**Kick-off: remote camera head for cranes**

Our customer rents telescopic cranes to live television crews. They need a stabilised pan, roll and tilt camera head that hangs under the crane arm and keeps a long-lens picture steady while the crane moves, sometimes on a vehicle. We will build 25 a year.

What it must do:

- Carry a balanced camera of up to 19 kg. Cameras arrive on a bridge plate for a 60 mm wide, 60 degree dovetail.
- Pan without end. Roll 90 degrees one way and 180 the other. Tilt 70 degrees up and 145 down.
- Turn at 160 degrees a second on every axis. Hold 8 N m steadily and 25 N m briefly on any one axis.
- Let the crew correct the camera's position by hand: 90 mm in height, 80 mm lengthwise, 110 mm across.
- Survive vertical bumps of 3 g, and work in rain.
- Keep crane vibration away from the picture. No single failure in the suspension may drop the head.
- Run from 24 to 30 V DC (28 V nominal), 15 A at most. The console's stop button must take power off the drives.
- Carry two video lines, one of which must work during endless pan, and feed three lens controls.

What it must fit:

- The crane's Mitchell flat mount: 150 mm face, keyway for a 12.7 mm key, plate 15 mm thick, drawn up on a 2 3/4-8 UN stud.
- A flight case with 850 x 400 x 850 mm inside, with roll and tilt held still for the journey.

Mass is to be 23 kg without camera, everything below the crane's plate included, because each kilogram costs counterweight at the other end of the arm.

Parts and labour should stay under 25,000 euros a head. At this volume there is no money for a large tooling bill. Processes and suppliers are open.

---

**What the loads ask**

The camera weighs 19 x 9.81 = 186 N, or 560 N at 3 g. Balanced to within 43 mm of an axis, it asks for no more than the steady 8 N m (8 / 186). So slides do the balancing, and the motors handle wind, friction and starts.

**1. Hang the camera from one side**

The order is pan, roll, tilt. A column runs back and down from the pan drive to the roll drive, and one arm runs forward to the tilt drive beside the camera. A fork would be stiffer, but a second arm of 46 mm and 110 mm of sideways room inside it would take the width from 332 to about 490 mm, and the case allows 400.

The tilt axis lies 130 mm ahead of the pan axis, so the camera counterweighs the column and roll drive behind it.

**2. No gears between motor and picture**

On a lens that sees 5 degrees, backlash of 0.05 degrees moves a 1920-pixel picture by 19 pixels. A small geared motor would save mass, but it loses on this. Each axis gets a frameless torque motor, 130 mm across with a 40 mm stack.

- At 1.56 N m/A and 1.45 ohm, 8 N m takes 5.1 A and makes 38 W of heat.
- 25 N m takes 16 A and about 370 W, which is 13.3 A from 28 V.
- 160 degrees a second costs 1.56 x 2.79 = 4.4 V of back voltage.

The drives share 13.5 A, and logic and lenses have 1.5 A. The price is 5.1 kg of motors.

**3. One drive, used three times**

The cost aim decides this. All three axes share shaft, rotor hub, bearings, amplifier and housing outline: 142 mm wide, 201 long, 62 thick. Repeated set-ups then spread over 75 drives a year.

Two 60 x 78 x 10 angular-contact bearings sit back to back, 54 mm between centres. Roll is the worst place. At 3 g the camera acts 394 mm ahead of the front bearing, which gives 220 N m. Arm and cradle bring this to an estimated 300 N m. That puts about 5.6 kN on the rear bearing (300 / 0.054) and 6.5 kN on the front one, which also takes the 0.9 kN of weight. A ground ring sets the preload, and a ring nut draws the stack solid.

The arms plug into the housings by tongues 130 mm wide and 42 mm long, each held by four M5 screws. The roll tongue carries an estimated 360 N m at 3 g and pries on the socket's back wall, so that wall is 9 mm at roll and 5 mm at pan and tilt.

**4. A hollow column and a hollow arm**

Milled from solid, the column would start as a 25 kg block (214 x 291 x 146 mm). Casting needs a pattern for 25 pieces a year. I weld it from 2.5 mm 5052 sheet, 146 x 85 mm in its lower leg, with milled collars at both ends. There, 360 N m over a section modulus of about 34,000 mm³ is 11 MPa. The hatch in the upper leg halves that modulus, which still means no more than a nominal 22 MPa; the peak at the hatch's corners and the welds' fatigue have yet to be worked out. The power board and cables go inside.

The roll arm is milled from 6061 plate, 108 mm high and flared to 130 mm at the tilt drive, with mostly 3 mm walls. Its bay holds the controller.

**5. Balance without tools**

Height and sideways shift use the same hub: two 24 mm posts, 74 mm apart, in slit polyamide bushes. An M12 x 1.5 lead screw moves each slide and two cam levers clamp it. Lengthwise, a dovetail rail slides in the cradle against a brass gib.

Posts and rail are hard-anodised 7075. The shift posts carry the whole overhang, an estimated 190 N m each at 3 g, so they stand 20 mm deep in the arm. The lift posts stand 12 mm deep in the cradle.

**6. Soft suspension with a hard limit**

Six coils of 5 mm stainless rope lie between two hexagonal plates, 225 mm across flats. Rubber mounts are cheaper, but they creep under a standing pull and tear without warning. About 43 kg hangs below, or 70 N per coil at rest. A tie hangs through a snubber with 10 mm of clearance; it limits stretch and swing, and would hold the head without the ropes.

The castle nut on the crane's plate would otherwise carry everything alone, so the tie is screwed on by an M10 eye bolt that stands in the hollow stud. A steel sling, which comes with the head but isn't in the model yet, runs from this eye round the crane's arm with little slack. Head and camera, 45.4 kg, pull like 136 kg at 3 g; eye and sling are each rated for at least 230 kg. The jerk of catching a fall can be greater, and must be worked out from the sling's slack before the drop test.

The head's 78 mm neck is clamped by two cross bolts. At 8 N m each gives about 5 kN, and the pair grips with about 120 N m against the drive's 25. The bolts also lie in grooves in the neck, so a slack clamp doesn't drop the head.

**7. Cables through turning joints**

Slip rings sit in the hollow pan and roll shafts. Video line 1 uses a coaxial way at pan. Line 2 leaves by a socket on the column; while that is plugged in, the controller keeps pan within 90 degrees either way. Slack loops cross roll and tilt. Urethane buffers end both ranges and spare the loops.

The stop button opens a relay and switches off transistors in the drives' supply. Either one cuts it.

**8. Rain**

Lip seals run on the shaft flanges, EPDM gaskets lie under the back covers, column lid and side cover, and fixed joints are bedded in sealant. The neck closes the pan shaft from above, and its cup drains.

**Making**

- Housings, covers, arm, cradle, rail, hubs and adapter: milled aluminium, without moulds or dies.
- Shafts, neck, nuts, posts and screws: turned, then milled or drilled where needed.
- Column skins: laser-cut and rolled; sides laser-cut. The collar tongues are finished after welding, when the heat has done its distortion.
- Arm lid, hub plates, roll lock disc and gaskets: laser-cut.
- Socket hoods and slip ring guards: printed in PA12, because their shapes would need many set-ups.
- Bought: motors, bearings, encoders, slip rings, seals, rope, sling, levers, locks and connectors.

**Assembly and service**

1. Weld the column, finish its tongues, paint it and screw on the gusset.
2. Build each drive: stator and rear bearing in the housing; front bearing, seal, shaft and rotor in the front cover. Grind the preload ring to the measured stack, join the halves and tighten the ring nut.
3. Add encoders, amplifiers, slip rings, buffers, locks and hubs.
4. Plug the drives onto column and arm, and screw them from the back.
5. Draw the cables; fit power board and controller.
6. Screw in the posts, slide them through the hubs, and add lead screws, bridges and knobs.
7. Fit rail and socket box, set the encoder zeros and close the covers.
8. Build the isolator and clamp the head into it.

For service, three screws open a drive's back cover and give access to its amplifier and encoder.

**Check against the brief**

Three pieces that the head needs before release aren't in the model yet: the sling, the roll cable's guide and the pan drive's second hold.

- Camera of 19 kg, bumps of 3 g: to be tested. Watch the shift posts, the roll socket and the bearings' static rating. Before release, posts and socket need a stress sum at 3 g, and the rating must be shown to cover 6.5 kN plus preload.
- Mass of 23 kg: missed. The estimate is 26.4 kg, 15% over, and direct drive is the main reason. Before release, the buyer must accept this and what the second hold below adds, or the head must be made lighter.
- Pan and roll: met; endless, and 100 and 250 degrees.
- Tilt: 80 up and 165 down, but missed in one corner. With the shift far out, the cradle low and the rail forward, the rail's nose can touch the roll cable near 145 down. The crew must then set a lower limit. Rail and cradle stop where the nose passes 32 mm from the roll hub; 20 mm more travel on each would leave 5 mm, too little for the 6.5 mm cable. But the cable hangs free, so before release it must be guided through this gap, and a trial has to show how the guide lets out its slack over the 130 mm of shift.
- Speed: met; with 8 N m it takes 4.4 + 5.1 x 1.45 = 11.8 V, of at least 24 V.
- Torque: the current for 8 N m is there, but holding it steadily isn't shown, with the temperature rise to be tested. 25 N m is met on one axis near standstill at 28 V, but only with cold windings. It is missed at 24 V (about 23 N m) and at full speed (23 N m at 28 V, 21 at 24 V). Windings 60 degrees warmer would have 24% more resistance, or 1.8 ohm, and leave 17 N m at full speed and 24 V ((24 - 4.4) / 1.8 x 1.56). Before release, the buyer must accept what is left at the measured temperature, or the motors must grow, which adds mass.
- Balance: met; 90 mm in height and 80 lengthwise, just what is asked, and 130 across.
- Supply: budgeted at 13.5 + 1.5 = 15 A, with nothing to spare; both draws must be measured on the finished boards.
- Crane mount: met; 150 mm face, 12.7 mm key, and a 2 3/4-8 UN stud and nut that close on a 15 mm plate.
- Bridge plate: met; the camera plate is 60 mm wide with 60 degree flanks.
- Stop, video and lens outlets: provided for, to be tested with the finished boards.
- Suspension failure: tie, grooves and sling back up the ropes, the neck clamp and the castle nut, with a drop test due. Missed at the pan drive's ring nut, on which the whole head hangs. Before release, the pan drive must get a second hold that carries head and camera without the nut, and this joins the drop test. Its place has to be worked out: the slip ring's guard lies 0.8 mm under the nut, and the inlet box passes 2.5 mm over the front cover.
- Case: met; about 730 x 332 x 760 mm parked level, or 820 high with the soft tilt cable hanging. Plungers lock roll and tilt.
- Vibration and rain: to be tested.
- Cost: not costed; parts and labour must be added up against the 25,000 euros before release. The shared drive, processes without moulds or dies, and bought parts serve it.

design.py (build123d, millimetres) builds the pieces and their assembly, and ends with product, the parts list, where each made piece names the folder of its shop programs. Its other words: bodies: what moves as one, the first standing still; joins: how the copies of a body hold; joints: a tree, each at 0 in the pose drawn; after: joints that move first; holds_by: the pair that keeps a setting, or hand, or load; stops: copies that meet at the end of a range; couples: gears, screws, belts and cables; cables: drawn only; order: each copy with the way it comes from, and how far; show: about six seconds of the product at work; stands: false if it is held, hung or bolted down; mounted: what a wall, door or bench holds; carries: the load of its use; yearly: how many are made in a year; spec: the ratings, loads, sizes and flows of such a product; drives: what moves each axis; tools: tool points with their payload. Part 1 of 4:

FILE: design.py
"""Flight Head 5 TV: a stabilised pan, roll and tilt camera head under a wire rope isolator."""

import functools
import math

from build123d import *


ADD, CUT, KEEP = Mode.ADD, Mode.SUBTRACT, Mode.INTERSECT
UP, DOWN = (0, 0, 1), (0, 0, -1)
PITCH = {3: 0.5, 4: 0.7, 5: 0.8, 6: 1, 8: 1.25, 10: 1.5}
CLEAR = {3: 3.4, 4: 4.5, 5: 5.5, 6: 6.6, 10: 10.5}
SLIDE_FIT = 0.04  # comes off every shaft that is pushed in by hand
SPIGOT_FIT = 0.1  # comes off the tongues and the large spigots
PRESS_FIT = 0.03  # interference of bought rings, pins and bushes in their bores
DIAMOND_LAND, DIAMOND_RELIEF = 1.2, 0.5  # one of each pair of locating pins is a diamond: the width of its two lands, and its relief between them
CHIP_ROOM = 1.5  # under a broached socket

# ---- Axes. Heights count from the roll axis.
AXIS_Z = 140.8  # the socket box, lowest of all, is at z = 0
PAN_Z, ROLL_X, TILT_X, TILT_Y = 377, -334, 130, -179  # back faces of the three housings, and the tilt axis ahead of the pan axis
TILT_POSE = 3.5

# ---- Drive module, the same at all three axes: z along the axis toward the output, the arm toward -x
HOUSING_R, HOUSING_TAIL, HOUSING_T = 71, 130, 62
COVER_R, COVER_TAIL, COVER_CORNER = 67, 106, 8
FRONT_T, BACK_T = 16, 13
COVER_WALL, FRONT_WEB = 2, 3  # the web carries the front bearing
FRONT_Z = HOUSING_T + FRONT_T
BACK_SCREWS = [(54, 0), (-44, 55), (-44, -55)]
FRONT_SCREWS = [(-98, 0), (-36, 61), (-36, -61)]
FRONT_DOWELS, FRONT_DOWEL_D, FRONT_DOWEL_DEPTH = [(-46, 58), (-46, -58)], 5, 8  # a diamond pin and a round one locate the front bearing and take its side load
FRONT_SPIGOT_FIT = 0.2  # the spigot only guides the cover onto its pins
STATOR_D, STATOR_BORE, STACK_Z, STACK_L, WINDING = 130, 104, 18, 40, 5  # frameless torque motor
ROTOR_D, ROTOR_BORE, HUB_WEB = 103, 95, (32, 35)
BEARING_BORE, BEARING_D, BEARING_W = 60, 78, 10  # 71812 angular contact
REAR_BEARING_Z, FRONT_BEARING_Z = 6, 60
SEAT_D, PIN_HOLE = BEARING_D - PRESS_FIT, 4 - PRESS_FIT
INNER_LAND_D, OUTER_LAND_D, BEARING_BOSS_R = 66, 73, 42  # shoulders touch one ring only
FLOOR_Z, FLOOR_T, RECESS_R, RECESS_TAIL = 9, 3, 61, 83.5
SHAFT_BORE, SHAFT_START, SHAFT_END = 40, -2, 80
FLANGE_D, FLANGE_SEAL_T = 70, 5  # the flange runs in a lip seal 70 x 78 x 5, flush with the front cover
PRELOAD_RING_BORE, PRELOAD_RING_T = 60.2, 1.8
OUTPUT_R = 25
OUTPUT_SCREWS = [(OUTPUT_R * math.cos(math.radians(a)), OUTPUT_R * math.sin(math.radians(a))) for a in (45, 135, 225, 315)]
OUTPUT_DOWELS, DOWEL_DEPTH = [(OUTPUT_R, 0), (-OUTPUT_R, 0)], 6  # a diamond pin and a round one
HUB_PIN_Z, HUB_PIN_D, SHAFT_RELIEF = 55, 5, 53  # the pin keys the rotor hub to the shaft
ENCODER_BORE, ENCODER_D, ENCODER_Z, ENCODER_T = 72, 84, -1, 3
PAD_Y, PAD_PITCH = 52, 14  # seats of read head and slip ring arm
AMP_X, AMP_Z, AMP_SIZE, AMP_HOLES, AMP_SEAT_D = -64, 3.5, (36, 90), (26, 80), 7.4  # the amplifier touches only its four seats
LEAD_SLOT, LEAD_SLOT_X, LEAD_SLOT_Y, PLUG_Y = (24, 12), -68, 53, 35  # leads come through the floor to plugs that lie under the back cover
BAY_X, BAY_Y = (-102, -54), 64.5
TONGUE_W, TONGUE_Z, TONGUE_TIP, TONGUE_R = 130, (5, 51), -88, 8  # the arms plug into the housings
ROLL_TONGUE_Z = (9, 55)  # the camera's overhang pries on the back wall of the roll housing's socket, so that wall is thicker
TONGUE_SCREWS = [(-95, y) for y in (-46, -16, 16, 46)]
GASKET_R, GASKET_W, GASKET_T, GROOVE_W, GASKET_GROOVE = 64, 2, 1.5, 3, 1.2  # squeezed 20%, the groove filled to 83%
HOOD_X, HOOD_L, HOOD_W, HOOD_H, HOOD_FOOT, HOOD_AXIS = -77, 66, 38, 29, 3, 15
HOOD_BUSH_D, HOOD_BUSH_L, SOCKET_D, PLUG_D = 21, 8, 18, 14  # the hybrid sockets' M18 x 1, their plugs' M14 x 1
LOOP_D = 6.5  # the outside cables
HOOD_SCREWS = [(x, y) for x in (-27.5, 27.5) for y in (-15.5, 15.5)]
LOCK_X, LOCK_R, LOCK_SCREWS, LOCK_SCREW_OFF, LOCK_TRAVEL = -11, 78, (28.5, 52.5), 9.5, 5.5
PANEL_X, PANEL_Z, PANEL_SIZE, PANEL_T, PANEL_SCREWS = -84, 34, (44, 22), 7.5, (-13.5, 14.5)
SWITCH_X, LAMP_X, PANEL_WINDOW = -2, 7, (-8.5, 10.5, -8.5, 8.5)
SLIP_SCREWS = [(16 * math.cos(math.radians(a)), 16 * math.sin(math.radians(a))) for a in (60, 180, 300)]
SLIP_PILOT_D, SLIP_PILOT_L = 20, 2  # centres the slip ring in neck or spacer
SLIP_PIN_Y, SLIP_PIN_D, SLIP_FORK_Z, SLIP_FORK_PLAY, SLIP_FOOT_Z = -8, 6, (12, 15), 0.6, -6.5
GUARD_R, GUARD_Z, GUARD_WALL, GUARD_ARC = (23.5, 44.5), (-4, -2.8), 1.5, (195, 285)  # between the looms and all that turns
LOOM_ANGLE, CLIP_R, LOOM_CLIP, BUS_CLIP = 220, (28, 42), (LOOP_D, 0), (2.5, 7)  # each clip: its cable, and how far aside it lies
SEAL_D, SEAL_Z, LINER_BORE = 47, (-9, -5), 37  # shaft seal on the liner of the tilt shaft
ROLL_RANGE, TILT_UP, TILT_DOWN = [-250, 100], 80, 165
STOP_R, TRACK_W, TRACK_DEPTH, STOP_PAST = 50, 16, 5.5, 0.2  # the end stops run in a track under each lock disc, and meet so many degrees past the range
BUFFER_W, BUFFER_T, BUFFER_ARC = 12, 6, 30  # each takes 3.3 J at 30%; a 19 kg camera at full speed brings 2.3 J
STOP_LUG_ARC, DOG_ARC, DOG_DEPTH, DOG_PLAY, DOG_PINCH = 12, 24, 7.5, 0.2, 0.3  # the pinch, in degrees, preloads the dog's buffers
BUFFER_PIN_D, BUFFER_PIN_L, BUFFER_PIN_PLAY = 6, 18, 1

# ---- Mount and isolator
NECK_D, NECK_H, NECK_GRIP = 78, 33, 14
NECK_ANGLE, NECK_CUP_D, NECK_GROOVE_D, NECK_FLAT, DRAIN_D = 30, 66, 10.2, 35, 4
INLET_STEM, INLET_HEAD, INLET_Y, INLET_AXIS, INLET_D = (18, 0.5, 13.5), (26, 9, 29.5), (87, 119), 16.5, 20  # the supply inlet, behind the neck
INLET_WAY_D, INLET_WAY_Z, INLET_FLANGE, INLET_SCREWS = 9, 7, (34, 5), [(-13, 6), (13, 6)]
NECK_Z = PAN_Z + SHAFT_END
ADAPTER_Z, ADAPTER_ANGLE, ADAPTER_W = 472, 60, 136
ADAPTER_BLOCK_L, ADAPTER_L, ADAPTER_GAP = 100, 156, 96
ADAPTER_STEPS = (18, 25, 33)  # tops of block, deck and feet
ADAPTER_BOLTS = [(x, y) for x in (-63, 63) for y in (-51, -17, 17, 51)]
CROSS_BOLT_D, CROSS_BOLT_Y, CROSS_BOLT_Z, CROSS_BOLT_L, CROSS_THREAD_L = 10, 41, 9, 96, 14
TOMMY_Z, CROSS_HEAD_L = 31, 40  # the bar turns beyond the end of the adapter's deck
CROSS_SOCKET, CROSS_PILOT_D = (6, 4.5), 6.2  # for a hexagon key: across flats and depth
JAW_W, JAW_SLIT, JAW_PLAY, JAW_RELIEF = 104, 1, 0.3, (83, 24)  # the neck clamp; the relief leaves four lands and lets rain out
JAW_SCREWS, JAW_SCREW_Z = [(-40, -28), (-40, 28)], 4
JAW_SLOTS, JAW_SLOT, JAW_SLOT_DEPTH = [(37, 4), (37, 13)], (24, 4), 2.5
ISOLATOR_ANGLE, PLATE_T, PLATE_FLATS, PLATE_CORNERS, PLATE_HOLE = 28, 9, 225, 238, 88
PLATE_POCKET, PLATE_STRIP, PLATE_WEB, PLATE_FLOOR = (102, 188), (56, 70), 56, 2  # pockets between hub and bars, less a strip along each row of bolts and a web to it
PLATE_DRAINS, PLATE_DRAIN_D = [(-85, 0), (85, 0), (0, -82), (0, 82)], 5
BAR_R, BAR_L, BAR_W, BAR_T, BAR_SCREWS = 103, 100, 14, 7, (-30, 0, 30)
ROPE_D, ROPE_PITCH, ROPE_LOOPS, ROPE_RISE, ROPE_BULGE = 5, 15, 6, 40, 14
BAR_GAP = 0.3  # left between a pair of bars, so that their screws squeeze the rope
BAR_CLAMP_SCREWS = [(x, 0) for x in (-45, -15, 15, 45)]  # with their lock nuts, they hold each pair on its rope before the plates go on
ROPE_X = [(k - (ROPE_LOOPS - 1) / 2) * ROPE_PITCH for k in range(ROPE_LOOPS)]
LOWER_PLATE_Z = ADAPTER_Z + ADAPTER_STEPS[2]
COIL_Z = LOWER_PLATE_Z + PLATE_T + BAR_T + ROPE_RISE / 2
UPPER_PLATE_TOP = 2 * COIL_Z - LOWER_PLATE_Z
MITCHELL_D, MITCHELL_T, MITCHELL_SPIGOT = 150, 10, 4
STUD_D, STUD_PITCH, STUD_H, STUD_BORE, STUD_WEB = 69.85, 3.175, 35, 60, 2  # Mitchell flat mount: hollow stud 2 3/4-8 UN
KEY_W, KEY_Y, KEY_SUNK, KEY_PROUD = 12.7, (47, 72), 4, 4.5  # and its key of 1/2 inch
CASTLE_D, CASTLE_T, CASTLE_H, CRANE_PLATE_T = 92, 13, 20, 15
SNUBBER_TOP, SNUBBER_WEB, TIE_D, TIE_HEAD, ISOLATOR_TRAVEL = 52, 4, 16, (54, 6), 10

# ---- Column: a welded box between the pan and roll housings
COLUMN_W, SKIN = 146, 2.5
COLUMN_BACK, COLUMN_FRONT, COLUMN_FOOT = -351, -266, 144
COLUMN_TOP, COLUMN_UNDER, COLUMN_END = 435, 357, -137
BACK_KNEE, FRONT_KNEE, BACK_LEAN, FRONT_LEAN = 215, 213, 23, 28.5
BACK_BEND, FRONT_BEND = 30, 25  # inside radii of the rolled skins
BACK_LINE = [(COLUMN_BACK, COLUMN_FOOT), (COLUMN_BACK, BACK_KNEE), (COLUMN_BACK + (COLUMN_TOP - BACK_KNEE) * math.tan(math.radians(BACK_LEAN)), COLUMN_TOP), (COLUMN_END, COLUMN_TOP)]
FRONT_LINE = [(COLUMN_FRONT, COLUMN_FOOT), (COLUMN_FRONT, FRONT_KNEE), (COLUMN_FRONT + (COLUMN_UNDER - FRONT_KNEE) * math.tan(math.radians(FRONT_LEAN)), COLUMN_UNDER), (COLUMN_END, COLUMN_UNDER)]
COLUMN_EDGE_R, COLLAR_SPIGOT = 2, 5
GUSSET_POCKET, GUSSET_WALL, GUSSET_SCREWS = (116, 9.5), 3, [(-45, -5), (45, -5)]  # open toward the back cover, which hides it
LID_X, LID_W, LID_T = (-220, -108), 114, 14
LID_SCREWS = [(x, y) for x in (-213, -150) for y in (-52.5, 52.5)]
HATCH, LID_SEAL = (-207, -149, -45, 45), (63, 95)
POWER_X, POWER_SIZE, POWER_HOLES, POWER_SEAT, POWER_SEAT_Y = -178, (52, 84), (42, 74), 3, 32
BLOCK_X, BLOCK_Z, BLOCK_SIZE, BLOCK_FOOT, BLOCK_AXIS = -228, 362, (26, 38, 27), 4, 15  # x is its socket face
BLOCK_SCREWS, BLOCK_WAY, WAY_D = [(6, -16), (6, 16)], -15, 11

# ---- Balance slides, alike at roll and tilt: z along the posts, y away from the drive, the levers toward +x
POST_D, POST_X = 24, 37
POST_PLAY, POST_THREAD_D, POST_THREAD_L = 0.1, 20, 14  # hard anodising takes 0.03 of the play
LIFT_PILOT, SHIFT_PILOT = 12, 20  # how deep the posts stand in their seats; the shift posts carry the whole overhang
POST_SOCKET, POST_SOCKET_PILOT_D = (14, 8), 14.5  # for a hexagon key, under the bridge: across flats and depth
LIFT_POST_BORE, SHIFT_POST_BORE = (14, 165), (12, 138)  # diameter and depth from the threaded end
HUB_W, HUB_H, HUB_BACK, HUB_FRONT, HUB_FLOOR, HUB_POCKET = 106, 94, -22, 23, 10, (45, 48)
POST_BUSH_D, POST_BUSH_L, HUB_RELIEF_Y = 27, 15, 14.5
SLIT_W, TIE_Y, TIE_Z, TIE_L, CAM_Z, CAM_PIN_D = 3, 18, 39, 100, 19, 7
HUB_PLATE, HUB_PLATE_T, HUB_PLATE_HOLE = (68, 72), 2, 44
HUB_PLATE_SCREWS = [(x, z) for x in (-29, 29) for z in (-30, 30)]
DISC_R, DISC_T, EAR_R, SPACER_T = 60, 4, 9, 10
SPACER_POCKET = (16, 16)  # round the grommet, in line with the slip ring
LEAD_D, LEAD_PITCH, LEAD_L, JOURNAL_D = 12, 1.5, 175, 8
NUT_D, NUT_L = 18, 20
BRIDGE_L, BRIDGE_W, BRIDGE_SKIRT, BRIDGE_ARCH, BRIDGE_TOP, BRIDGE_END, BRIDGE_CROWN, BRIDGE_SEAT = 102, 28, 4, 7, 20, 11, 17, 5
BUSH_D, BUSH_L, BUSH_FLANGE = 10, 5.5, 1
KNOB_D, KNOB_H, KNOB_Z, KNOB_SCREW_Z, KNOB_LOBES = 43, 15, BRIDGE_TOP + BUSH_FLANGE + 0.1, 4, 6
KNOB_BORE_L = 11
LIFT_TOP, SHIFT_TOP = 126, 100  # upper ends of the posts; the lift's leaves room for the roll cable between the rail's nose and the roll hub
LIFT_Y = TILT_Y + SHAFT_END + DISC_T - HUB_BACK
SHIFT_X = ROLL_X + SHAFT_END + DISC_T + SPACER_T - HUB_BACK

# ---- Roll arm
ARM_BACK, ARM_H, ARM_CORNER, ARM_FLARE, ARM_WALL = -249, 108, 20, (-26, -15), 3
ARM_EDGE_R, ARM_RAMP, ARM_RAMP_H = 3, (-24, -13.5), 4
ARM_Y = (TILT_Y + TONGUE_Z[0], TILT_Y + TONGUE_Z[1])
ARM_END = TILT_X - HOUSING_TAIL
ARM_BAY_X, ARM_WAYS, ARM_WAY_D = (-186, -12), (-29, 0, 29), 25
SIDE_COVER_X, SIDE_COVER, SIDE_COVER_T, SIDE_COVER_SCREWS = -124, (162, 92), 8, (150, 78)
ARM_WINDOW, SIDE_SEAL = (-184, -60, -34, 34), (141, 86)
ARM_LID, ARM_LID_T = (-192, -2, -53, 53), 2
ARM_LID_SCREWS = [(x, z) for x in (-179, -49, -7) for z in (-46, 46)]
ARM_GLANDS = [(-172, -26), (-172, 26)]
LOOP_COIL_R, LOOP_COIL_PITCH, LOOP_COIL_TURNS = 22, 13, 2.25  # the roll loop's reserve, behind the arm
LOOP_COIL_OFF = 32  # from the arm lid to the middle of a heat-set turn
LOOM_TURN, LOOM_TURN_ASIDE = 270, 24  # the roll loom's reserve for the shift, behind the arm: its angle, and how far aside it passes its gland
CONTROL_X, CONTROL_SIZE, CONTROL_HOLES, CONTROL_STANDOFF = -108, (92, 62), (82, 52), 10

# ---- Cradle, from the tilt axis
FOOT_CLEAR = 1.5  # the foot slides past the tilt lock disc
FOOT_W, FOOT_Y, FOOT_Z = 104, (LIFT_Y + HUB_BACK + FOOT_CLEAR, -52), (-116, -62)
BEAM_W, BEAM_END, BEAM_Z, JAW_Y, JAW_H = 96, 128, (-112, -82), 12, 12
BEAM_CEILING = 6
BEAM_RECESS, BEAM_RECESS_DEPTH = (-42, 8, -108, -88), 1.5  # in its front face
RAIL_Y, RAIL_X, RAIL_W, RAIL_FLANGE, RAIL_TOP, RAIL_FOOT_W, RAIL_TAPER_X = 62, (-132, 248), 86, 4, -62, 68, 157
DOVETAIL = 60
DOVETAIL_RUN = 1 / math.tan(math.radians(DOVETAIL))
RAIL_WINDOWS, RAIL_WINDOW_W = [(-104, 22), (38, 137), (153, 226)], 36
RAIL_SCREWS = [(x, y) for x in (-112, 30, 145) for y in (-10, 10)]
RAIL_RANGE, RAIL_STOP_Y, RAIL_STOP_D = [-75, 5], 24, 6  # the stop keeps the rail in its jaws, and its nose clear of the roll hub
CATCH, CATCH_D, CATCH_TRAVEL = (238, -35.5), 10, 5  # the camera slides on from ahead, over this sprung pin
END_STOP, END_STOP_D = (-126, -36), 6
CAMERA_PLATE_X, CAMERA_PLATE_W, CAMERA_PLATE_T = (-122, 238), 60, 12
CAMERA_SLOTS = [(-90, -52), (-32, 6)]  # for 3/8-16 camera screws
GIB_L, GIB_W, GIB_GAP, GIB_SEAT, GIB_SCREW_D = 90, 7, 0.4, 97, 8
BOX_X, BOX_Y, BOX_H = (-48, 52), (-18, 122), 26
BOX_SCREWS = [(x, y) for x in (-42, 41) for y in (-12, 116)]
LEMO_Y, BNC_Y, SOCKET_Z, BOX_GLAND_X = (5, 26, 48), (72, 96), -126, -22
IMU_Y, IMU_T, IMU_SCREWS = 42, 15, [(x, y) for x in (-19, 19) for y in (-19, 19)]
CAMERA_CG = (-5, RAIL_Y, 8)  # the load's centre of gravity: over the rail, and near the tilt axis once lift and rail are set


# ---- Drawing helpers
def box2(x0, x1, y0, y1, r=0):
    with BuildSketch() as sketch, Locations(((x0 + x1) / 2, (y0 + y1) / 2)):
        RectangleRounded(x1 - x0, y1 - y0, r) if r else Rectangle(x1 - x0, y1 - y0)
    return sketch.sketch


def centred(size, r=0, x=0, y=0):
    return box2(x - size[0] / 2, x + size[0] / 2, y - size[1] / 2, y + size[1] / 2, r)


def disc(d, x=0, y=0):
    with BuildSketch() as sketch, Locations((x, y)):
        Circle(d / 2)
    return sketch.sketch


def annulus(bore_d, outer_d):
    with BuildSketch() as sketch:
        Circle(outer_d / 2)
        Circle(bore_d / 2, mode=CUT)
    return sketch.sketch


def polygon(points):
    with BuildSketch() as sketch:
        Polygon(*points, align=None)
    return sketch.sketch


def corners(size, x=0, y=0):
    return [(x + i * size[0] / 2, y + j * size[1] / 2) for i in (-1, 1) for j in (-1, 1)]


def polar(r, angle):
    return r * math.cos(math.radians(angle)), r * math.sin(math.radians(angle))


def hexagon(across):
    with BuildSketch() as sketch:
        RegularPolygon(across / 2, 6, major_radius=False)
    return sketch.sketch


def sector(inner, outer, start, end, corner=0):
    """A stretch of a ring, between two radii and two angles."""
    with BuildSketch() as sketch:
        with BuildLine():
            for r in (inner, outer):
                CenterArc((0, 0), r, start, end - start)
            for angle in (start, end):
                Line(polar(inner, angle), polar(outer, angle))
        make_face()
        if corner:
            fillet(sketch.vertices(), corner)
    return sketch.sketch


def track(width, start, end, corner=0):
    return sector(STOP_R - width / 2, STOP_R + width / 2, start, end, corner)


def pin_slot(start, end):
    """A slot whose ends stop the buffer pin at two angles."""
    short = math.degrees(BUFFER_PIN_PLAY / 2 / STOP_R)
    with BuildSketch() as sketch:
        add(track(BUFFER_PIN_D + BUFFER_PIN_PLAY, start + short, end - short))
        with Locations(polar(STOP_R, start + short), polar(STOP_R, end - short)):
            Circle((BUFFER_PIN_D + BUFFER_PIN_PLAY) / 2)
    return sketch.sketch


def d_shape(r, tail, corner=0):
    """Round about the axis, square toward the arm."""
    with BuildSketch() as sketch:
        with BuildLine():
            Polyline((0, r), (-tail, r), (-tail, -r), (0, -r))
            ThreePointArc((0, -r), (r, 0), (0, r))
        make_face()
        if corner:
            fillet(sketch.vertices().group_by(Axis.X)[0], corner)
    return sketch.sketch


def less(outline, islands, r=0):
    """A pocket's outline less its islands, with the corners that this makes rounded for the cutter."""
    with BuildSketch() as sketch:
        add(outline)
        for island in islands:
            add(island, mode=CUT)
        edges = sketch.edges()
        ways = lambda v: [e.tangent_at(k) for e in edges for k in (0, 1) if (e.position_at(k) - Vector(v)).length < 1e-4]
        if r:
            fillet([v for v in sketch.vertices() if abs(ways(v)[0].dot(ways(v)[1])) < 0.999], r)
    return sketch.sketch


def prism(sketch, low, high, mode=ADD, along="z"):
    """Extrudes a sketch of (x, y) along z, of (x, z) along y, or of (y, z) along x."""
    plane, way = {"z": (Plane.XY.offset(low), UP), "y": (Plane.XZ.offset(-low), (0, 1, 0)), "x": (Plane.YZ.offset(low), (1, 0, 0))}[along]
    extrude(plane * sketch, amount=high - low, dir=way, mode=mode)


def contour(points):
    """Corners (r, z) of a turned section; a third number chamfers that corner."""
    out = []
    for before, here, after in zip(points[-1:] + points[:-1], points, points[1:] + points[:1]):
        toward = lambda p: tuple(here[i] + (p[i] - here[i]) * here[2] / math.dist(p[:2], here[:2]) for i in (0, 1))
        out += [toward(before), toward(after)] if len(here) > 2 else [here]
    return out


def turned(points, mode=ADD, x=0):
    revolve(Pos(x, 0, 0) * (Plane.XZ * polygon(contour(points))), Axis((x, 0, 0), UP), mode=mode)


def spot(point, out=UP):
    """A place on a face whose outside is toward out."""
    return Plane(point, x_dir=(0, 1, 0) if abs(out[0]) > 0.99 else Vector(1, 0, 0) - Vector(out) * out[0], z_dir=out).location


def spots(points, level, out=UP):
    """Places on a face across x, y or z, each from its two other coordinates."""
    k = [abs(v) for v in out].index(1)
    return [spot((*p[:k], level, *p[k:]), out) for p in points]


def bore(d, depth, mode=CUT):
    Cylinder(d / 2, depth, align=(Align.CENTER, Align.CENTER, Align.MAX), mode=mode)


def tapped(d, depth, pitch=None):
    bore(d, depth)
    bore(d - (pitch or PITCH[d]), depth + 2.5 * (pitch or PITCH[d]))


def drilled(d, depth, point=118):
    bore(d, depth)
    with Locations((0, 0, -depth)):
        Cone(0, d / 2, d / 2 / math.tan(math.radians(point / 2)), align=(Align.CENTER, Align.CENTER, Align.MAX), mode=CUT)


def reamed(d, depth):
    bore(d, depth)
    bore(round(d - 0.2, 1), depth + 0.8)


def countersunk(m, depth):
    bore(CLEAR[m], depth)
    Cone(CLEAR[m] / 2, 1.12 * m, 1.12 * m - CLEAR[m] / 2, align=(Align.CENTER, Align.CENTER, Align.MAX), mode=CUT)


def counterbored(m, sunk, depth):
    bore(CLEAR[m], depth)
    bore({3: 6, 4: 8, 5: 9.5}[m], sunk)


def rim(part, axis, end):
    """The outer edges of the first or last face along an axis."""
    return part.faces().sort_by(axis)[end].outer_wire().edges()


# ---- Drive module
def cover_lugs():
    """Lands round the three back cover screws, in cover and housing alike."""
    (x, _), (side_x, side_y), _ = BACK_SCREWS
    return [box2(x - 4.5, 80, -4.5, 4.5, 4.4), box2(side_x - 4.5, side_x + 4.5, side_y - 4.5, 80, 4.4), box2(side_x - 4.5, side_x + 4.5, -80, 4.5 - side_y, 4.4)]


def tongue_section(tongue_z, play=0):
    return box2(-TONGUE_W / 2 + play / 2, TONGUE_W / 2 - play / 2, tongue_z[0], tongue_z[1] - play, TONGUE_R)


def front_lug():
    """The land round the front cover's last screw, in cover and housing alike."""
    x = FRONT_SCREWS[0][0]
    return box2(-HOUSING_TAIL, x + 7.5, -4.5, 4.5, 4.4)


@functools.cache
def drive_housing(tongue_z):
    floor_top, seat_top, seat_r = FLOOR_Z + FLOOR_T, REAR_BEARING_Z + BEARING_W, AMP_SEAT_D / 2
    pads = [(x, y) for x in (-PAD_PITCH / 2, PAD_PITCH / 2) for y in (-PAD_Y, PAD_Y)]
    amp_seats = [disc(AMP_SEAT_D, x, y) if x > AMP_X else box2(-COVER_TAIL, x + seat_r, y - seat_r, y + seat_r, seat_r - 0.1) for x, y in corners(AMP_HOLES, AMP_X)]
    with BuildPart() as part:
        prism(d_shape(HOUSING_R, HOUSING_TAIL), 0, HOUSING_T)
        chamfer([e for e in rim(part, Axis.Z, 0) + rim(part, Axis.Z, -1) if e.center().X > 1 - HOUSING_TAIL], 1)
        # Socket for the arm's tongue
        prism(tongue_section(tongue_z), -HOUSING_TAIL, TONGUE_TIP + 2, CUT, "x")
        chamfer(part.faces().sort_by(Axis.X)[0].inner_wires()[0].edges(), 0.8)
        # Motor room with the stator's seat, and the boss of the rear bearing
        turned([(0, seat_top + 2), (BEARING_BOSS_R, seat_top + 2), (BEARING_BOSS_R, floor_top), (STATOR_D / 2 - 2, floor_top), (STATOR_D / 2 - 2, STACK_Z),
                (STATOR_D / 2, STACK_Z), (STATOR_D / 2, HOUSING_T - 0.5), (STATOR_D / 2 + 0.5, HOUSING_T), (0, HOUSING_T)], CUT)
        # Cable bay, shut by the front cover, and the slot for the motor leads
        prism(less(box2(*BAY_X, -BAY_Y, BAY_Y), [disc(STATOR_D + 6), front_lug()], 6.5), floor_top, HOUSING_T, CUT)
        prism(box2(-70, -58, -7, 7), floor_top, HOUSING_T, CUT)
        # Recess, in steps round the seats of amplifier, read head and slip ring arm
        recess = d_shape(RECESS_R, RECESS_TAIL)
        prism(less(recess, cover_lugs(), 3.5), 0, AMP_Z, CUT)
        prism(less(recess, cover_lugs() + amp_seats, 3.5), AMP_Z, REAR_BEARING_Z, CUT)
        prism(less(recess, cover_lugs() + amp_seats + [disc(2 * BEARING_BOSS_R), centred((PAD_PITCH + 8, 2 * HOUSING_R))], 3.5), REAR_BEARING_Z, FLOOR_Z, CUT)
        turned([(0, REAR_BEARING_Z), (SEAT_D / 2 + 0.5, REAR_BEARING_Z), (SEAT_D / 2, REAR_BEARING_Z + 0.5), (SEAT_D / 2, seat_top), (OUTER_LAND_D / 2, seat_top),
                (OUTER_LAND_D / 2, seat_top + 2), (0, seat_top + 2)], CUT)
        for y in (-LEAD_SLOT_Y, LEAD_SLOT_Y):
            prism(centred(LEAD_SLOT, 3.5, LEAD_SLOT_X, y), FLOOR_Z, floor_top, CUT)
        with Locations(spots(corners(AMP_HOLES, AMP_X), AMP_Z, DOWN)):
            tapped(3, 6)
        with Locations(spots(pads, REAR_BEARING_Z, DOWN)):
            bore(3, floor_top - REAR_BEARING_Z)
        with Locations(spots(TONGUE_SCREWS, 0, DOWN)):
            bore(CLEAR[5], tongue_z[0])
        with Locations(spots(BACK_SCREWS, 0, DOWN)):
            tapped(3, 8)
        with Locations(spots(FRONT_SCREWS, HOUSING_T)):
            tapped(3, 7.5)
        with Locations(spots(FRONT_DOWELS, HOUSING_T)):
            reamed(FRONT_DOWEL_D - PRESS_FIT, FRONT_DOWEL_DEPTH)
    return part.part


def make_pan_housing():
    with BuildPart() as part:
        add(drive_housing(TONGUE_Z))
        prism(Pos(PANEL_X, PANEL_Z) * box2(*PANEL_WINDOW, 3.5), -HOUSING_R, -BAY_Y + 7, CUT, "y")
        with Locations(spots([(PANEL_X + x, PANEL_Z) for x in PANEL_SCREWS], -HOUSING_R, (0, -1, 0))):
            bore(3, 12)
    return part.part


def locking_housing(side, tongue_z):
    """The socket hood sits on one flank, the transport lock on the other."""
    with BuildPart() as part:
        add(drive_housing(tongue_z))
        with Locations(spot((HOOD_X, side * HOUSING_R, HOUSING_T / 2), (0, side, 0))):
            bore(14, 14)
        with Locations(spots([(HOOD_X + x, HOUSING_T / 2 + z) for x, z in HOOD_SCREWS], side * HOUSING_R, (0, side, 0))):
            tapped(3, 9.5)
        with Locations(spots([(LOCK_X + LOCK_SCREW_OFF, z) for z in LOCK_SCREWS], -side * HOUSING_R, (0, -side, 0))):
            bore(3, 8)
    return part.part


def make_roll_housing():
    return locking_housing(-1, ROLL_TONGUE_Z)


def make_tilt_housing():
    return locking_housing(1, TONGUE_Z)


def front_cover(web_z):
    """web_z: the underside of the web that carries the bearing."""
    low, spigot_r = FRONT_BEARING_Z - 2, (STATOR_D - FRONT_SPIGOT_FIT) / 2
    with BuildPart() as part:
        prism(d_shape(COVER_R, COVER_TAIL, COVER_CORNER), HOUSING_T, FRONT_Z)
        fillet(rim(part, Axis.Z, -1), 2)
        turned([(0, low), (BEARING_BOSS_R, low), (BEARING_BOSS_R, low + 1), (spigot_r, low + 1, 0.5), (spigot_r, HOUSING_T), (0, HOUSING_T)])
        prism(annulus(2 * BEARING_BOSS_R, STATOR_D - 4.5), low, web_z, CUT)
        prism(less(box2(BAY_X[0] - 1, BAY_X[1] + 1, -BAY_Y, BAY_Y), [disc(STATOR_D + 1), front_lug()], 5.5), HOUSING_T, FRONT_Z - COVER_WALL, CUT)
        turned([(0, low), (OUTER_LAND_D / 2, low), (OUTER_LAND_D / 2, FRONT_BEARING_Z), (SEAT_D / 2, FRONT_BEARING_Z), (SEAT_D / 2, FRONT_Z - 0.6), (SEAT_D / 2 + 0.6, FRONT_Z), (0, FRONT_Z)], CUT)
        with Locations(spots(FRONT_SCREWS, FRONT_Z)):
            counterbored(3, 2.5, FRONT_T)
        with Locations(spots(FRONT_DOWELS, FRONT_Z)):
            bore(FRONT_DOWEL_D, FRONT_T)
    return part.part


def make_front_cover():
    return front_cover(FRONT_Z - FRONT_WEB)


TRACK_Z = FRONT_Z - TRACK_DEPTH
ROLL_STOPS = (ROLL_RANGE[0] - STOP_PAST, ROLL_RANGE[1] + STOP_PAST)
TILT_STOPS = (-TILT_UP - STOP_PAST - STOP_LUG_ARC / 2, TILT_DOWN + STOP_PAST + STOP_LUG_ARC / 2)


def track_cover(*outlines):
    with BuildPart() as part:
        add(front_cover(TRACK_Z - FRONT_WEB))
        for outline in outlines:
            prism(outline, TRACK_Z, FRONT_Z, CUT)
    return part.part


def make_roll_front_cover():
    """The buffer pin runs in its track, and ends in a notch on either side of the one rib."""
    return track_cover(track(TRACK_W, ROLL_STOPS[0] + 2, ROLL_STOPS[1] - 2, 3.1), pin_slot(*ROLL_STOPS))


def make_tilt_front_cover():
    """The lock disc's lug runs in its track, and a buffer lies at each end."""
    return track_cover(track(TRACK_W, TILT_STOPS[0] - BUFFER_ARC, TILT_STOPS[1] + BUFFER_ARC, 2.1))


def gasket_band(width):
    with BuildSketch() as sketch:
        for side, mode in ((width / 2, ADD), (-width / 2, CUT)):
            add(d_shape(GASKET_R + side, COVER_TAIL - COVER_R + GASKET_R + side, COVER_CORNER - COVER_R + GASKET_R + side), mode=mode)
    return sketch.sketch


def make_back_cover():
    with BuildPart() as part:
        prism(d_shape(COVER_R, COVER_TAIL, COVER_CORNER), -BACK_T, 0)
        fillet(rim(part, Axis.Z, 0), 3)
        prism(less(d_shape(RECESS_R, COVER_TAIL - 5.5), cover_lugs(), 3.5), COVER_WALL - BACK_T, 0, CUT)
        prism(gasket_band(GROOVE_W), -GASKET_GROOVE, 0, CUT)
        with Locations(spots(BACK_SCREWS, -BACK_T, DOWN)):
            countersunk(3, BACK_T)
    return part.part


def make_tilt_cover():
    """Open in the middle; its collar holds the seal that runs on the shaft's liner."""
    r, (floor, top) = SHAFT_BORE / 2 + 0.3, SEAL_Z
    with BuildPart() as part:
        add(make_back_cover())
        prism(disc(SEAL_D + 6), 1 - BACK_T, top)
        turned([(0, -BACK_T), (r + 3, -BACK_T), (r, 3 - BACK_T), (r, floor), (SEAL_D / 2, floor), (SEAL_D / 2, top - 0.5), (SEAL_D / 2 + 0.5, top), (0, top)], CUT)
    return part.part


def seal_band(size, width):
    with BuildSketch() as sketch:
        for side, mode in ((width, ADD), (-width, CUT)):
            RectangleRounded(size[0] + side, size[1] + side, 5 + side / 2, mode=mode)
    return sketch.sketch


def gasket(band):
    with BuildPart() as part:
        prism(band, 0, GASKET_T)
    return part.part


def make_gasket():
    return gasket(gasket_band(GASKET_W))


def make_lid_gasket():
    return gasket(seal_band(LID_SEAL, GASKET_W))


def make_side_gasket():
    return gasket(seal_band(SIDE_SEAL, GASKET_W))


FRONT_RING_TOP = FRONT_BEARING_Z + BEARING_W
SHAFT_THREAD = (SHAFT_START, REAR_BEARING_Z - 1)  # M60 x 1
SHAFT_SECTION = [(SHAFT_RELIEF / 2, SHAFT_START, 0.5), (BEARING_BORE / 2, SHAFT_START, 0.8), (BEARING_BORE / 2, SHAFT_THREAD[1]), (BEARING_BORE / 2 - 0.8, SHAFT_THREAD[1]),
                 (BEARING_BORE / 2 - 0.8, SHAFT_THREAD[1] + 2), ((BEARING_BORE - 0.02) / 2, SHAFT_THREAD[1] + 2), ((BEARING_BORE - 0.02) / 2, FRONT_BEARING_Z - 1), ((BEARING_BORE + 0.02) / 2, FRONT_BEARING_Z),
                 ((BEARING_BORE + 0.02) / 2, FRONT_RING_TOP), (INNER_LAND_D / 2, FRONT_RING_TOP), (INNER_LAND_D / 2, FRONT_RING_TOP + 1), (FLANGE_D / 2, FRONT_RING_TOP + 1, 0.5),
                 (FLANGE_D / 2, SHAFT_END, 0.5), (SHAFT_BORE / 2, SHAFT_END, 1), (SHAFT_BORE / 2, FRONT_BEARING_Z + 3.5), (SHAFT_RELIEF / 2, FRONT_BEARING_Z - 1)]


def make_shaft():
    with BuildPart() as part:
        turned(SHAFT_SECTION)
        with Locations(spot((BEARING_BORE / 2, 0, HUB_PIN_Z), (1, 0, 0))):
            bore(HUB_PIN_D - PRESS_FIT, 8)
        with Locations(spots(OUTPUT_SCREWS, SHAFT_END)):
            tapped(5, 13)
        with Locations(spots(OUTPUT_DOWELS, SHAFT_END)):
            reamed(PIN_HOLE, DOWEL_DEPTH)
    return part.part


LINER_R, LINER_COLLAR_R, LINER_END = (SHAFT_BORE - SLIDE_FIT) / 2, (SHAFT_RELIEF - SLIDE_FIT) / 2, SEAL_Z[0] - 0.5
LINER_SECTION = [(LINER_BORE / 2, LINER_END, 0.3), (LINER_R, LINER_END, 0.8), (LINER_R, SHAFT_START - 1), (LINER_COLLAR_R + 1.5, SHAFT_START - 1), (LINER_COLLAR_R + 1.5, SHAFT_START), (LINER_COLLAR_R, SHAFT_START),
                 (LINER_COLLAR_R, SHAFT_START + 2.5, 0.5), (LINER_R, SHAFT_START + 2.5), (LINER_R, SHAFT_END - 0.5, 0.5), (LINER_BORE / 2, SHAFT_END - 0.5, 0.3)]


def make_shaft_liner():
    """Bonded into both ends of the tilt shaft, so that rain runs straight through the open bore."""
    with BuildPart() as part:
        turned(LINER_SECTION)
    return part.part


ROTOR_Z = (STACK_Z - 1, STACK_Z + STACK_L + 1)
MAGNET_SEAT_R = (ROTOR_BORE - 0.06) / 2
PRELOAD_RING_Z = REAR_BEARING_Z + BEARING_W
ROTOR_HUB_SECTION = [(BEARING_BORE / 2, PRELOAD_RING_Z + PRELOAD_RING_T, 0.5), (INNER_LAND_D / 2, PRELOAD_RING_Z + PRELOAD_RING_T), (INNER_LAND_D / 2, HUB_WEB[0]), (MAGNET_SEAT_R, HUB_WEB[0], 0.6),
                     (MAGNET_SEAT_R, ROTOR_Z[1]), (ROTOR_BORE / 2 + 1.5, ROTOR_Z[1]), (ROTOR_BORE / 2 + 1.5, FRONT_BEARING_Z), (BEARING_BORE / 2, FRONT_BEARING_Z, 0.5)]


def make_rotor_hub():
    """Carries the rotor and, with the preload ring, spaces the inner rings."""
    with BuildPart() as part:
        turned(ROTOR_HUB_SECTION)
        prism(annulus(INNER_LAND_D, ROTOR_BORE - 5), HUB_WEB[1], FRONT_BEARING_Z, CUT)
        prism(box2(0, INNER_LAND_D / 2 + 1, -HUB_PIN_D / 2, HUB_PIN_D / 2), HUB_PIN_Z - 3, FRONT_BEARING_Z, CUT)
    return part.part


def make_preload_ring():
    """Ground for each module, so that ring and hub are 0.01 shorter than the outer rings' shoulders lie apart with the front cover screwed down. The nut then draws the stack solid."""
    with BuildPart() as part:
        prism(annulus(PRELOAD_RING_BORE, INNER_LAND_D), 0, PRELOAD_RING_T)
    return part.part


RING_NUT_Z = ENCODER_Z - 1
RING_NUT_PINS = [(33, 0), (-33, 0)]
RING_NUT_SECTION = [(BEARING_BORE / 2, RING_NUT_Z), ((ENCODER_BORE - 0.06) / 2, RING_NUT_Z, 0.5), ((ENCODER_BORE - 0.06) / 2, ENCODER_Z + ENCODER_T), (38, ENCODER_Z + ENCODER_T),
                    (38, REAR_BEARING_Z - 1.5), (INNER_LAND_D / 2, REAR_BEARING_Z - 1.5), (INNER_LAND_D / 2, REAR_BEARING_Z), (BEARING_BORE / 2, REAR_BEARING_Z)]


def make_ring_nut():
    with BuildPart() as part:
        turned(RING_NUT_SECTION)
        with Locations(spots(RING_NUT_PINS, RING_NUT_Z, DOWN)):
            bore(3, 3.5)
    return part.part


def clip_z(d):
    """The level of a cable's middle in its clip under the guard."""
    return GUARD_Z[0] - d / 2 - 0.2


def make_slip_ring_arm():
    """Guards the looms from encoder ring, ring nut and shaft, and clips them in place. Its fork only keeps the slip ring's rotor from turning."""
    (inner, outer), (low, high), slot = GUARD_R, GUARD_Z, (SLIP_PIN_D + SLIP_FORK_PLAY) / 2
    with BuildPart() as part:
        # Plate under shaft and nut, sleeve in the bore, skirt round the encoder ring
        prism(sector(inner, outer, *GUARD_ARC), low, high)
        prism(sector(inner, inner + GUARD_WALL, *GUARD_ARC), high, SLIP_FORK_Z[1])
        prism(sector(outer - GUARD_WALL, outer, *GUARD_ARC), high, ENCODER_Z + ENCODER_T + 1)
        # Foot, rib and fork
        prism(box2(-11, 11, -PAD_Y - 5, GUARD_WALL - outer - 0.3, 1), SLIP_FOOT_Z, REAR_BEARING_Z)
        prism(box2(-6, 6, -outer, -inner - 0.5), SLIP_FOOT_Z, low)
        prism(box2(-6, 6, -inner - 0.5, SLIP_PIN_Y + slot), *SLIP_FORK_Z)
        prism(box2(-slot, slot, SLIP_PIN_Y - slot - 1, 0, 2), *SLIP_FORK_Z, CUT)
        for d, aside in (LOOM_CLIP, BUS_CLIP):
            with Locations(Rot(0, 0, LOOM_ANGLE) * Pos(CLIP_R[1], aside, low)):
                Box(CLIP_R[1] - CLIP_R[0], d + 2.6, low - clip_z(d) + 0.3 * d, align=(Align.MAX, Align.CENTER, Align.MAX))
            with Locations(Rot(0, 0, LOOM_ANGLE) * spot((CLIP_R[1], aside, clip_z(d)), (1, 0, 0))):
                bore(d + 0.2, CLIP_R[1] - CLIP_R[0])
        with Locations(spots([(-PAD_PITCH / 2, -PAD_Y), (PAD_PITCH / 2, -PAD_Y)], SLIP_FOOT_Z, DOWN)):
            bore(CLEAR[3], REAR_BEARING_Z - SLIP_FOOT_Z)
    return part.part


def make_socket_hood():
    """Turns a socket along the housing's flank."""
    nose, half = HOOD_L / 2, HOOD_W / 2 - 2.5
    with BuildPart() as part:
        prism(polygon([(-nose + 2, 0), (nose, 0), (nose, HOOD_H), (-nose + 19, HOOD_H)]), -half, half, along="y")
        fillet([e for e in part.edges() if e.center().Z > 1 and e.center().X < nose - 1], 11)
        prism(centred((HOOD_L, HOOD_W), 3), 0, HOOD_FOOT)
        prism(polygon([(-nose + 12, 0), (nose - 9, 0), (nose - 9, HOOD_H - 4), (-nose + 24, HOOD_H - 4)]), -9, 9, CUT, "y")
        for x, y in HOOD_SCREWS:
            prism(centred((16.5, 16.5), 3.2, x + math.copysign(5, x), y + math.copysign(5, y)), HOOD_FOOT, HOOD_H, CUT)
        with Locations(spot((nose, 0, HOOD_AXIS), (1, 0, 0))):
            bore(HOOD_BUSH_D + 0.2, HOOD_BUSH_L)
            bore(SOCKET_D - 1, HOOD_BUSH_L + 2)
        with Locations(spots(HOOD_SCREWS, HOOD_FOOT)):
            bore(CLEAR[3], HOOD_FOOT)
    return part.part


HOOD_BUSH_SECTION = [(SOCKET_D / 2, -HOOD_BUSH_L), (HOOD_BUSH_D / 2, -HOOD_BUSH_L, 0.5), (HOOD_BUSH_D / 2, 0, 0.3), (SOCKET_D / 2, 0)]


def make_hood_bush():
    """Bonded into the hood; takes the socket's thread."""
    with BuildPart() as part:
        turned(HOOD_BUSH_SECTION)
    return part.part

def make_switch_panel():
    with BuildPart() as part:
        prism(centred(PANEL_SIZE, 3), 0, PANEL_T)
        fillet(rim(part, Axis.Z, -1), 1)
        prism(box2(*PANEL_WINDOW, 2.2), 0, PANEL_T - 3, CUT)
        for x, d in [(SWITCH_X, 6.2), (LAMP_X, 3.1)] + [(x, CLEAR[3]) for x in PANEL_SCREWS]:
            prism(disc(d, x), 0, PANEL_T, CUT)
    return part.part


def board(size, holes):
    with BuildPart() as part:
        prism(centred(size, 2), 0, 1.6)
        with Locations(spots(corners(holes), 1.6)):
            bore(3.2, 1.6)
    return part.part


def make_servo_amplifier():
    return board(AMP_SIZE, AMP_HOLES)


def make_power_board():
    return board(POWER_SIZE, POWER_HOLES)


def make_controller():
    return board(CONTROL_SIZE, CONTROL_HOLES)


# ---- Mount and isolator
NECK_GROOVE_Z = ADAPTER_Z + CROSS_BOLT_Z - NECK_Z - 0.1  # the grooves' upper lips lie on the bolts when the neck is home
NECK_WAY = (SLIP_PILOT_D / 2, INLET_WAY_Z + INLET_WAY_D / 2)
NECK_SECTION = [(NECK_WAY[0], 0), (NECK_D / 2, 0, 0.5), (NECK_D / 2, NECK_H, 1), (NECK_CUP_D / 2, NECK_H, 0.5), (NECK_CUP_D / 2, NECK_GRIP), (0, NECK_GRIP), (0, NECK_WAY[1] + 0.5), (NECK_WAY[0], NECK_WAY[1] + 0.5)]


def make_pan_neck():
    """Shuts the pan shaft from above. Its cup drains through the clamp's reliefs; the supply comes in at the side."""
    with BuildPart() as part:
        turned(NECK_SECTION)
        with Locations(Rot(0, 0, ADAPTER_ANGLE - NECK_ANGLE)):
            # The cross bolts lie in these grooves: they key the neck, and keep the head up while the clamp is slack
            with Locations(spots([(-CROSS_BOLT_Y, NECK_GROOVE_Z), (CROSS_BOLT_Y, NECK_GROOVE_Z)], NECK_D / 2, (1, 0, 0))):
                bore(NECK_GROOVE_D, NECK_D)
            with Locations([spot((side * NECK_D / 2, 0, NECK_GRIP + 1.5), (side, 0, 0)) for side in (-1, 1)]):
                drilled(DRAIN_D, 8)
        prism(box2(-NECK_D, NECK_D, NECK_FLAT, NECK_D), 0, NECK_GRIP, CUT)
        prism(disc(INLET_WAY_D, 0, INLET_WAY_Z), 0, NECK_FLAT, CUT, "y")
        with Locations(spots(INLET_SCREWS, NECK_FLAT, (0, 1, 0))):
            tapped(4, 10)
        with Locations(spots(OUTPUT_SCREWS, NECK_GRIP)):
            bore(CLEAR[5], NECK_GRIP)
        with Locations(spots(OUTPUT_DOWELS, 0, DOWN)):
            reamed(4, 9)
        with Locations(spots(SLIP_SCREWS, 0, DOWN)):
            tapped(3, 7)
    return part.part


def make_inlet_box():
    """In the neck's coordinates. It brings the supply socket, M20 x 1.5, out from under the adapter, where a hand reaches it."""
    (stem_w, low, high), (head_w, head_low, head_high), (flange_w, flange_t) = INLET_STEM, INLET_HEAD, INLET_FLANGE
    with BuildPart() as part:
        prism(box2(-flange_w / 2, flange_w / 2, NECK_FLAT, NECK_FLAT + flange_t), low, high)
        prism(box2(-stem_w / 2, stem_w / 2, NECK_FLAT, INLET_Y[1]), low, high)
        prism(box2(-head_w / 2, head_w / 2, *INLET_Y), head_low, head_high)
        with Locations(spot((0, INLET_Y[1], INLET_AXIS), (0, 1, 0))):
            bore(INLET_D, 11)
            bore(INLET_D - 1.5, INLET_Y[1] - INLET_Y[0] - 6)
        with Locations(spot((0, NECK_FLAT, INLET_WAY_Z), (0, -1, 0))):
            drilled(INLET_WAY_D, INLET_Y[1] - NECK_FLAT - 15)
        with Locations(spots(INLET_SCREWS, NECK_FLAT + flange_t, (0, 1, 0))):
            bore(CLEAR[4], flange_t)
    return part.part


def neck_clamp(top):
    """Cuts the neck's seat and the cross bolts' holes, which adapter and jaw share."""
    turned([(0, 0), (NECK_D / 2 + 1, 0), (NECK_D / 2, 1), (NECK_D / 2, top), (0, top)], CUT)
    prism(centred(JAW_RELIEF, 3.5), 0, top, CUT)
    with Locations([spot((side * ADAPTER_BLOCK_L / 2, side * CROSS_BOLT_Y, CROSS_BOLT_Z), (side, 0, 0)) for side in (-1, 1)]):
        reamed(CROSS_BOLT_D, CROSS_BOLT_L - CROSS_THREAD_L)
        bore(8, ADAPTER_BLOCK_L)


def make_mount_adapter():
    """The fixed half of the neck clamp; the other half is the jaw, between its cheeks."""
    block, deck, feet = ADAPTER_STEPS
    with BuildPart() as part:
        prism(centred((ADAPTER_BLOCK_L, ADAPTER_W), 2), 0, block)
        prism(box2(-ADAPTER_L, 0, -JAW_W / 2 - JAW_PLAY, JAW_W / 2 + JAW_PLAY, 3.5), 0, block, CUT)
        prism(centred((ADAPTER_L, ADAPTER_W), 3), block, feet)
        prism(centred((ADAPTER_GAP, 2 * ADAPTER_W)), deck, feet, CUT)
        prism(disc(NECK_CUP_D), block, deck, CUT)
        neck_clamp(block)
        for x, y in ADAPTER_BOLTS:
            prism(centred((35, 17), 8.4, x + math.copysign(9, x), y), block, feet - 6, CUT)
        with Locations(spots(ADAPTER_BOLTS, feet)):
            bore(CLEAR[6], 6)
        with Locations(spots(JAW_SCREWS, deck)):
            bore(3, deck - block)
        for side in (-1, 1):
            prism(centred((80, 11), 3.5, -6 * side, CROSS_BOLT_Z), *sorted((side * (ADAPTER_W / 2 - 12), side * ADAPTER_W / 2)), CUT, "y")
    return part.part


def make_clamp_jaw():
    """One cross bolt's head pushes it and the other's thread pulls it onto the neck. It floats on two shoulder screws while the bolts are out."""
    top, end = ADAPTER_STEPS[0] - JAW_PLAY, -ADAPTER_BLOCK_L / 2
    with BuildPart() as part:
        prism(box2(end, -JAW_SLIT, -JAW_W / 2, JAW_W / 2, 2), 0, top)
        neck_clamp(top)
        with Locations(spots(JAW_SCREWS, 0, DOWN)):
            bore(5.5, top)
            bore(9, JAW_SCREW_Z)
        for y, z in JAW_SLOTS:
            prism(centred(JAW_SLOT, 1.9, y, z), end, end + JAW_SLOT_DEPTH, CUT, "x")
    return part.part


CROSS_BOLT_SECTION = [(0, -CROSS_BOLT_L), (4, -CROSS_BOLT_L, 0.9), (4, CROSS_THREAD_L - CROSS_BOLT_L - 1.5), (3.1, CROSS_THREAD_L - CROSS_BOLT_L - 1.5), (3.1, CROSS_THREAD_L - CROSS_BOLT_L + 1),
                      ((CROSS_BOLT_D - SLIDE_FIT) / 2, CROSS_THREAD_L - CROSS_BOLT_L + 1, 0.6), ((CROSS_BOLT_D - SLIDE_FIT) / 2, 0), (8, 0, 0.5), (8, 12), (6.5, 12), (6.5, CROSS_HEAD_L, 1),
                      (CROSS_PILOT_D / 2, CROSS_HEAD_L), (CROSS_PILOT_D / 2, CROSS_HEAD_L - CROSS_SOCKET[1] - CHIP_ROOM), (0, CROSS_HEAD_L - CROSS_SOCKET[1] - CHIP_ROOM)]


def make_cross_bolt():
    """Spun in and out by its tommy bar, and tightened with a key to 8 N m: 5 kN in each bolt grips the neck with about 120 N m."""
    with BuildPart() as part:
        turned(CROSS_BOLT_SECTION)
        prism(hexagon(CROSS_SOCKET[0]), CROSS_HEAD_L - CROSS_SOCKET[1], CROSS_HEAD_L, CUT)
        with Locations(spot((8, 0, TOMMY_Z), (1, 0, 0))):
            bore(PIN_HOLE, 16)
    return part.part


PLATE_BOLTS = [tuple(Vector(p).rotate(Axis.Z, ADAPTER_ANGLE - ISOLATOR_ANGLE))[:2] for p in ADAPTER_BOLTS]
PLATE_SCREWS = [tuple(Vector(x, -BAR_R).rotate(Axis.Z, 60 * k))[:2] for k in range(6) for x in BAR_SCREWS]
PLATE_EDGE_HOLES = [(Vector(x, -PLATE_CORNERS / 2, PLATE_T / 2).rotate(Axis.Z, a), Vector(0, -1).rotate(Axis.Z, a)) for a in (30, 210) for x in (-15, 15)]


def make_isolator_plate():
    turn, (inner, outer) = Rot(0, 0, ADAPTER_ANGLE - ISOLATOR_ANGLE), PLATE_STRIP
    strips = [turn * box2(*sorted((side * inner, side * outer)), -PLATE_FLATS, PLATE_FLATS) for side in (-1, 1)]
    with BuildPart() as part:
        with BuildSketch():
            RegularPolygon(PLATE_FLATS / 2, 6, major_radius=False)
            RegularPolygon(PLATE_CORNERS / 2, 6, major_radius=False, rotation=30, mode=KEEP)
            Circle(PLATE_HOLE / 2, mode=CUT)
        extrude(amount=PLATE_T)
        prism(less(annulus(*PLATE_POCKET), [*strips, turn * centred((2 * outer, PLATE_WEB))], 6.5), PLATE_FLOOR, PLATE_T, CUT)
        with Locations([turn * place for place in spots(PLATE_DRAINS, PLATE_FLOOR)]):
            bore(PLATE_DRAIN_D, PLATE_FLOOR)
        with Locations(spots(PLATE_SCREWS, 0, DOWN)):
            countersunk(4, PLATE_T)
        with Locations(spots(PLATE_BOLTS, 0, DOWN)):
            bore(6, PLATE_T)
        with Locations([spot(tuple(p), tuple(out)) for p, out in PLATE_EDGE_HOLES]):
            drilled(3.5, 6)
    return part.part


def rope_bar(hole):
    """Half of a clamp bar, the rope's middle at z = 0."""
    with BuildPart() as part:
        prism(centred((BAR_L, BAR_W)), -BAR_T, -BAR_GAP / 2)
        for x in ROPE_X:
            prism(disc(ROPE_D, x), -BAR_W / 2, BAR_W / 2, CUT, "y")
        with Locations(spots([(x, 0) for x in BAR_SCREWS], 0)):
            bore(hole, BAR_T)
    return part.part


def make_outer_bar():
    with BuildPart() as part:
        add(rope_bar(CLEAR[4]))
        with Locations(spots(BAR_CLAMP_SCREWS, -BAR_T, DOWN)):
            countersunk(3, BAR_T)
    return part.part


def make_inner_bar():
    with BuildPart() as part:
        add(rope_bar(4))
        with Locations(spots(BAR_CLAMP_SCREWS, 0)):
            bore(CLEAR[3], BAR_T)
    return part.part


SNUBBER_R, SNUBBER_HOLE_R = PLATE_HOLE / 2 - 1, TIE_D / 2 + ISOLATOR_TRAVEL
SNUBBER_SECTION = [(SNUBBER_R - 2, -3, 0.5), (ADAPTER_GAP / 2 - 0.5, -3, 0.5), (ADAPTER_GAP / 2 - 0.5, 0), (PLATE_HOLE / 2 + 0.045, 0), (PLATE_HOLE / 2 + 0.045, PLATE_T - 1), (SNUBBER_R, PLATE_T + 1),
                   (SNUBBER_R, SNUBBER_TOP, 1), (SNUBBER_HOLE_R, SNUBBER_TOP, 0.5), (SNUBBER_HOLE_R, SNUBBER_TOP - SNUBBER_WEB), (SNUBBER_R - 2, SNUBBER_TOP - SNUBBER_WEB)]


def make_snubber():
    """Its flange lies under the lower plate. Its top meets the Mitchell base before a bump can crush the ropes, and the tie before one can stretch or shear them."""
    with BuildPart() as part:
        turned(SNUBBER_SECTION)
    return part.part


TIE_SHANK_L = UPPER_PLATE_TOP - LOWER_PLATE_Z - MITCHELL_SPIGOT - SNUBBER_TOP + SNUBBER_WEB + ISOLATOR_TRAVEL
TIE_TAP, TIE_PINS = 21, [(-19, 0), (19, 0)]
TIE_SECTION = [(0, -TIE_SHANK_L - TIE_HEAD[1]), (TIE_HEAD[0] / 2, -TIE_SHANK_L - TIE_HEAD[1], 1), (TIE_HEAD[0] / 2, -TIE_SHANK_L, 0.5), (TIE_D / 2, -TIE_SHANK_L, 1.5), (TIE_D / 2, 0, 0.5), (0, 0)]


def make_safety_tie():
    """Hangs from the Mitchell base, clear of the snubber all round; it would carry the head if the ropes let go. z = 0 on the base."""
    with BuildPart() as part:
        turned(TIE_SECTION)
        tapped(10, TIE_TAP)
        with Locations(spots(TIE_PINS, -TIE_SHANK_L)):  # for a pin spanner
            bore(5, TIE_HEAD[1])
    return part.part


MITCHELL_SCREWS, STUD_DRAINS = [p for p in ADAPTER_BOLTS if abs(p[1]) < 20], [polar(24, a) for a in (45, 135, 225, 315)]
MITCHELL_THREAD, STUD_RELIEF = (MITCHELL_T + 5, MITCHELL_T + STUD_H), 2.2
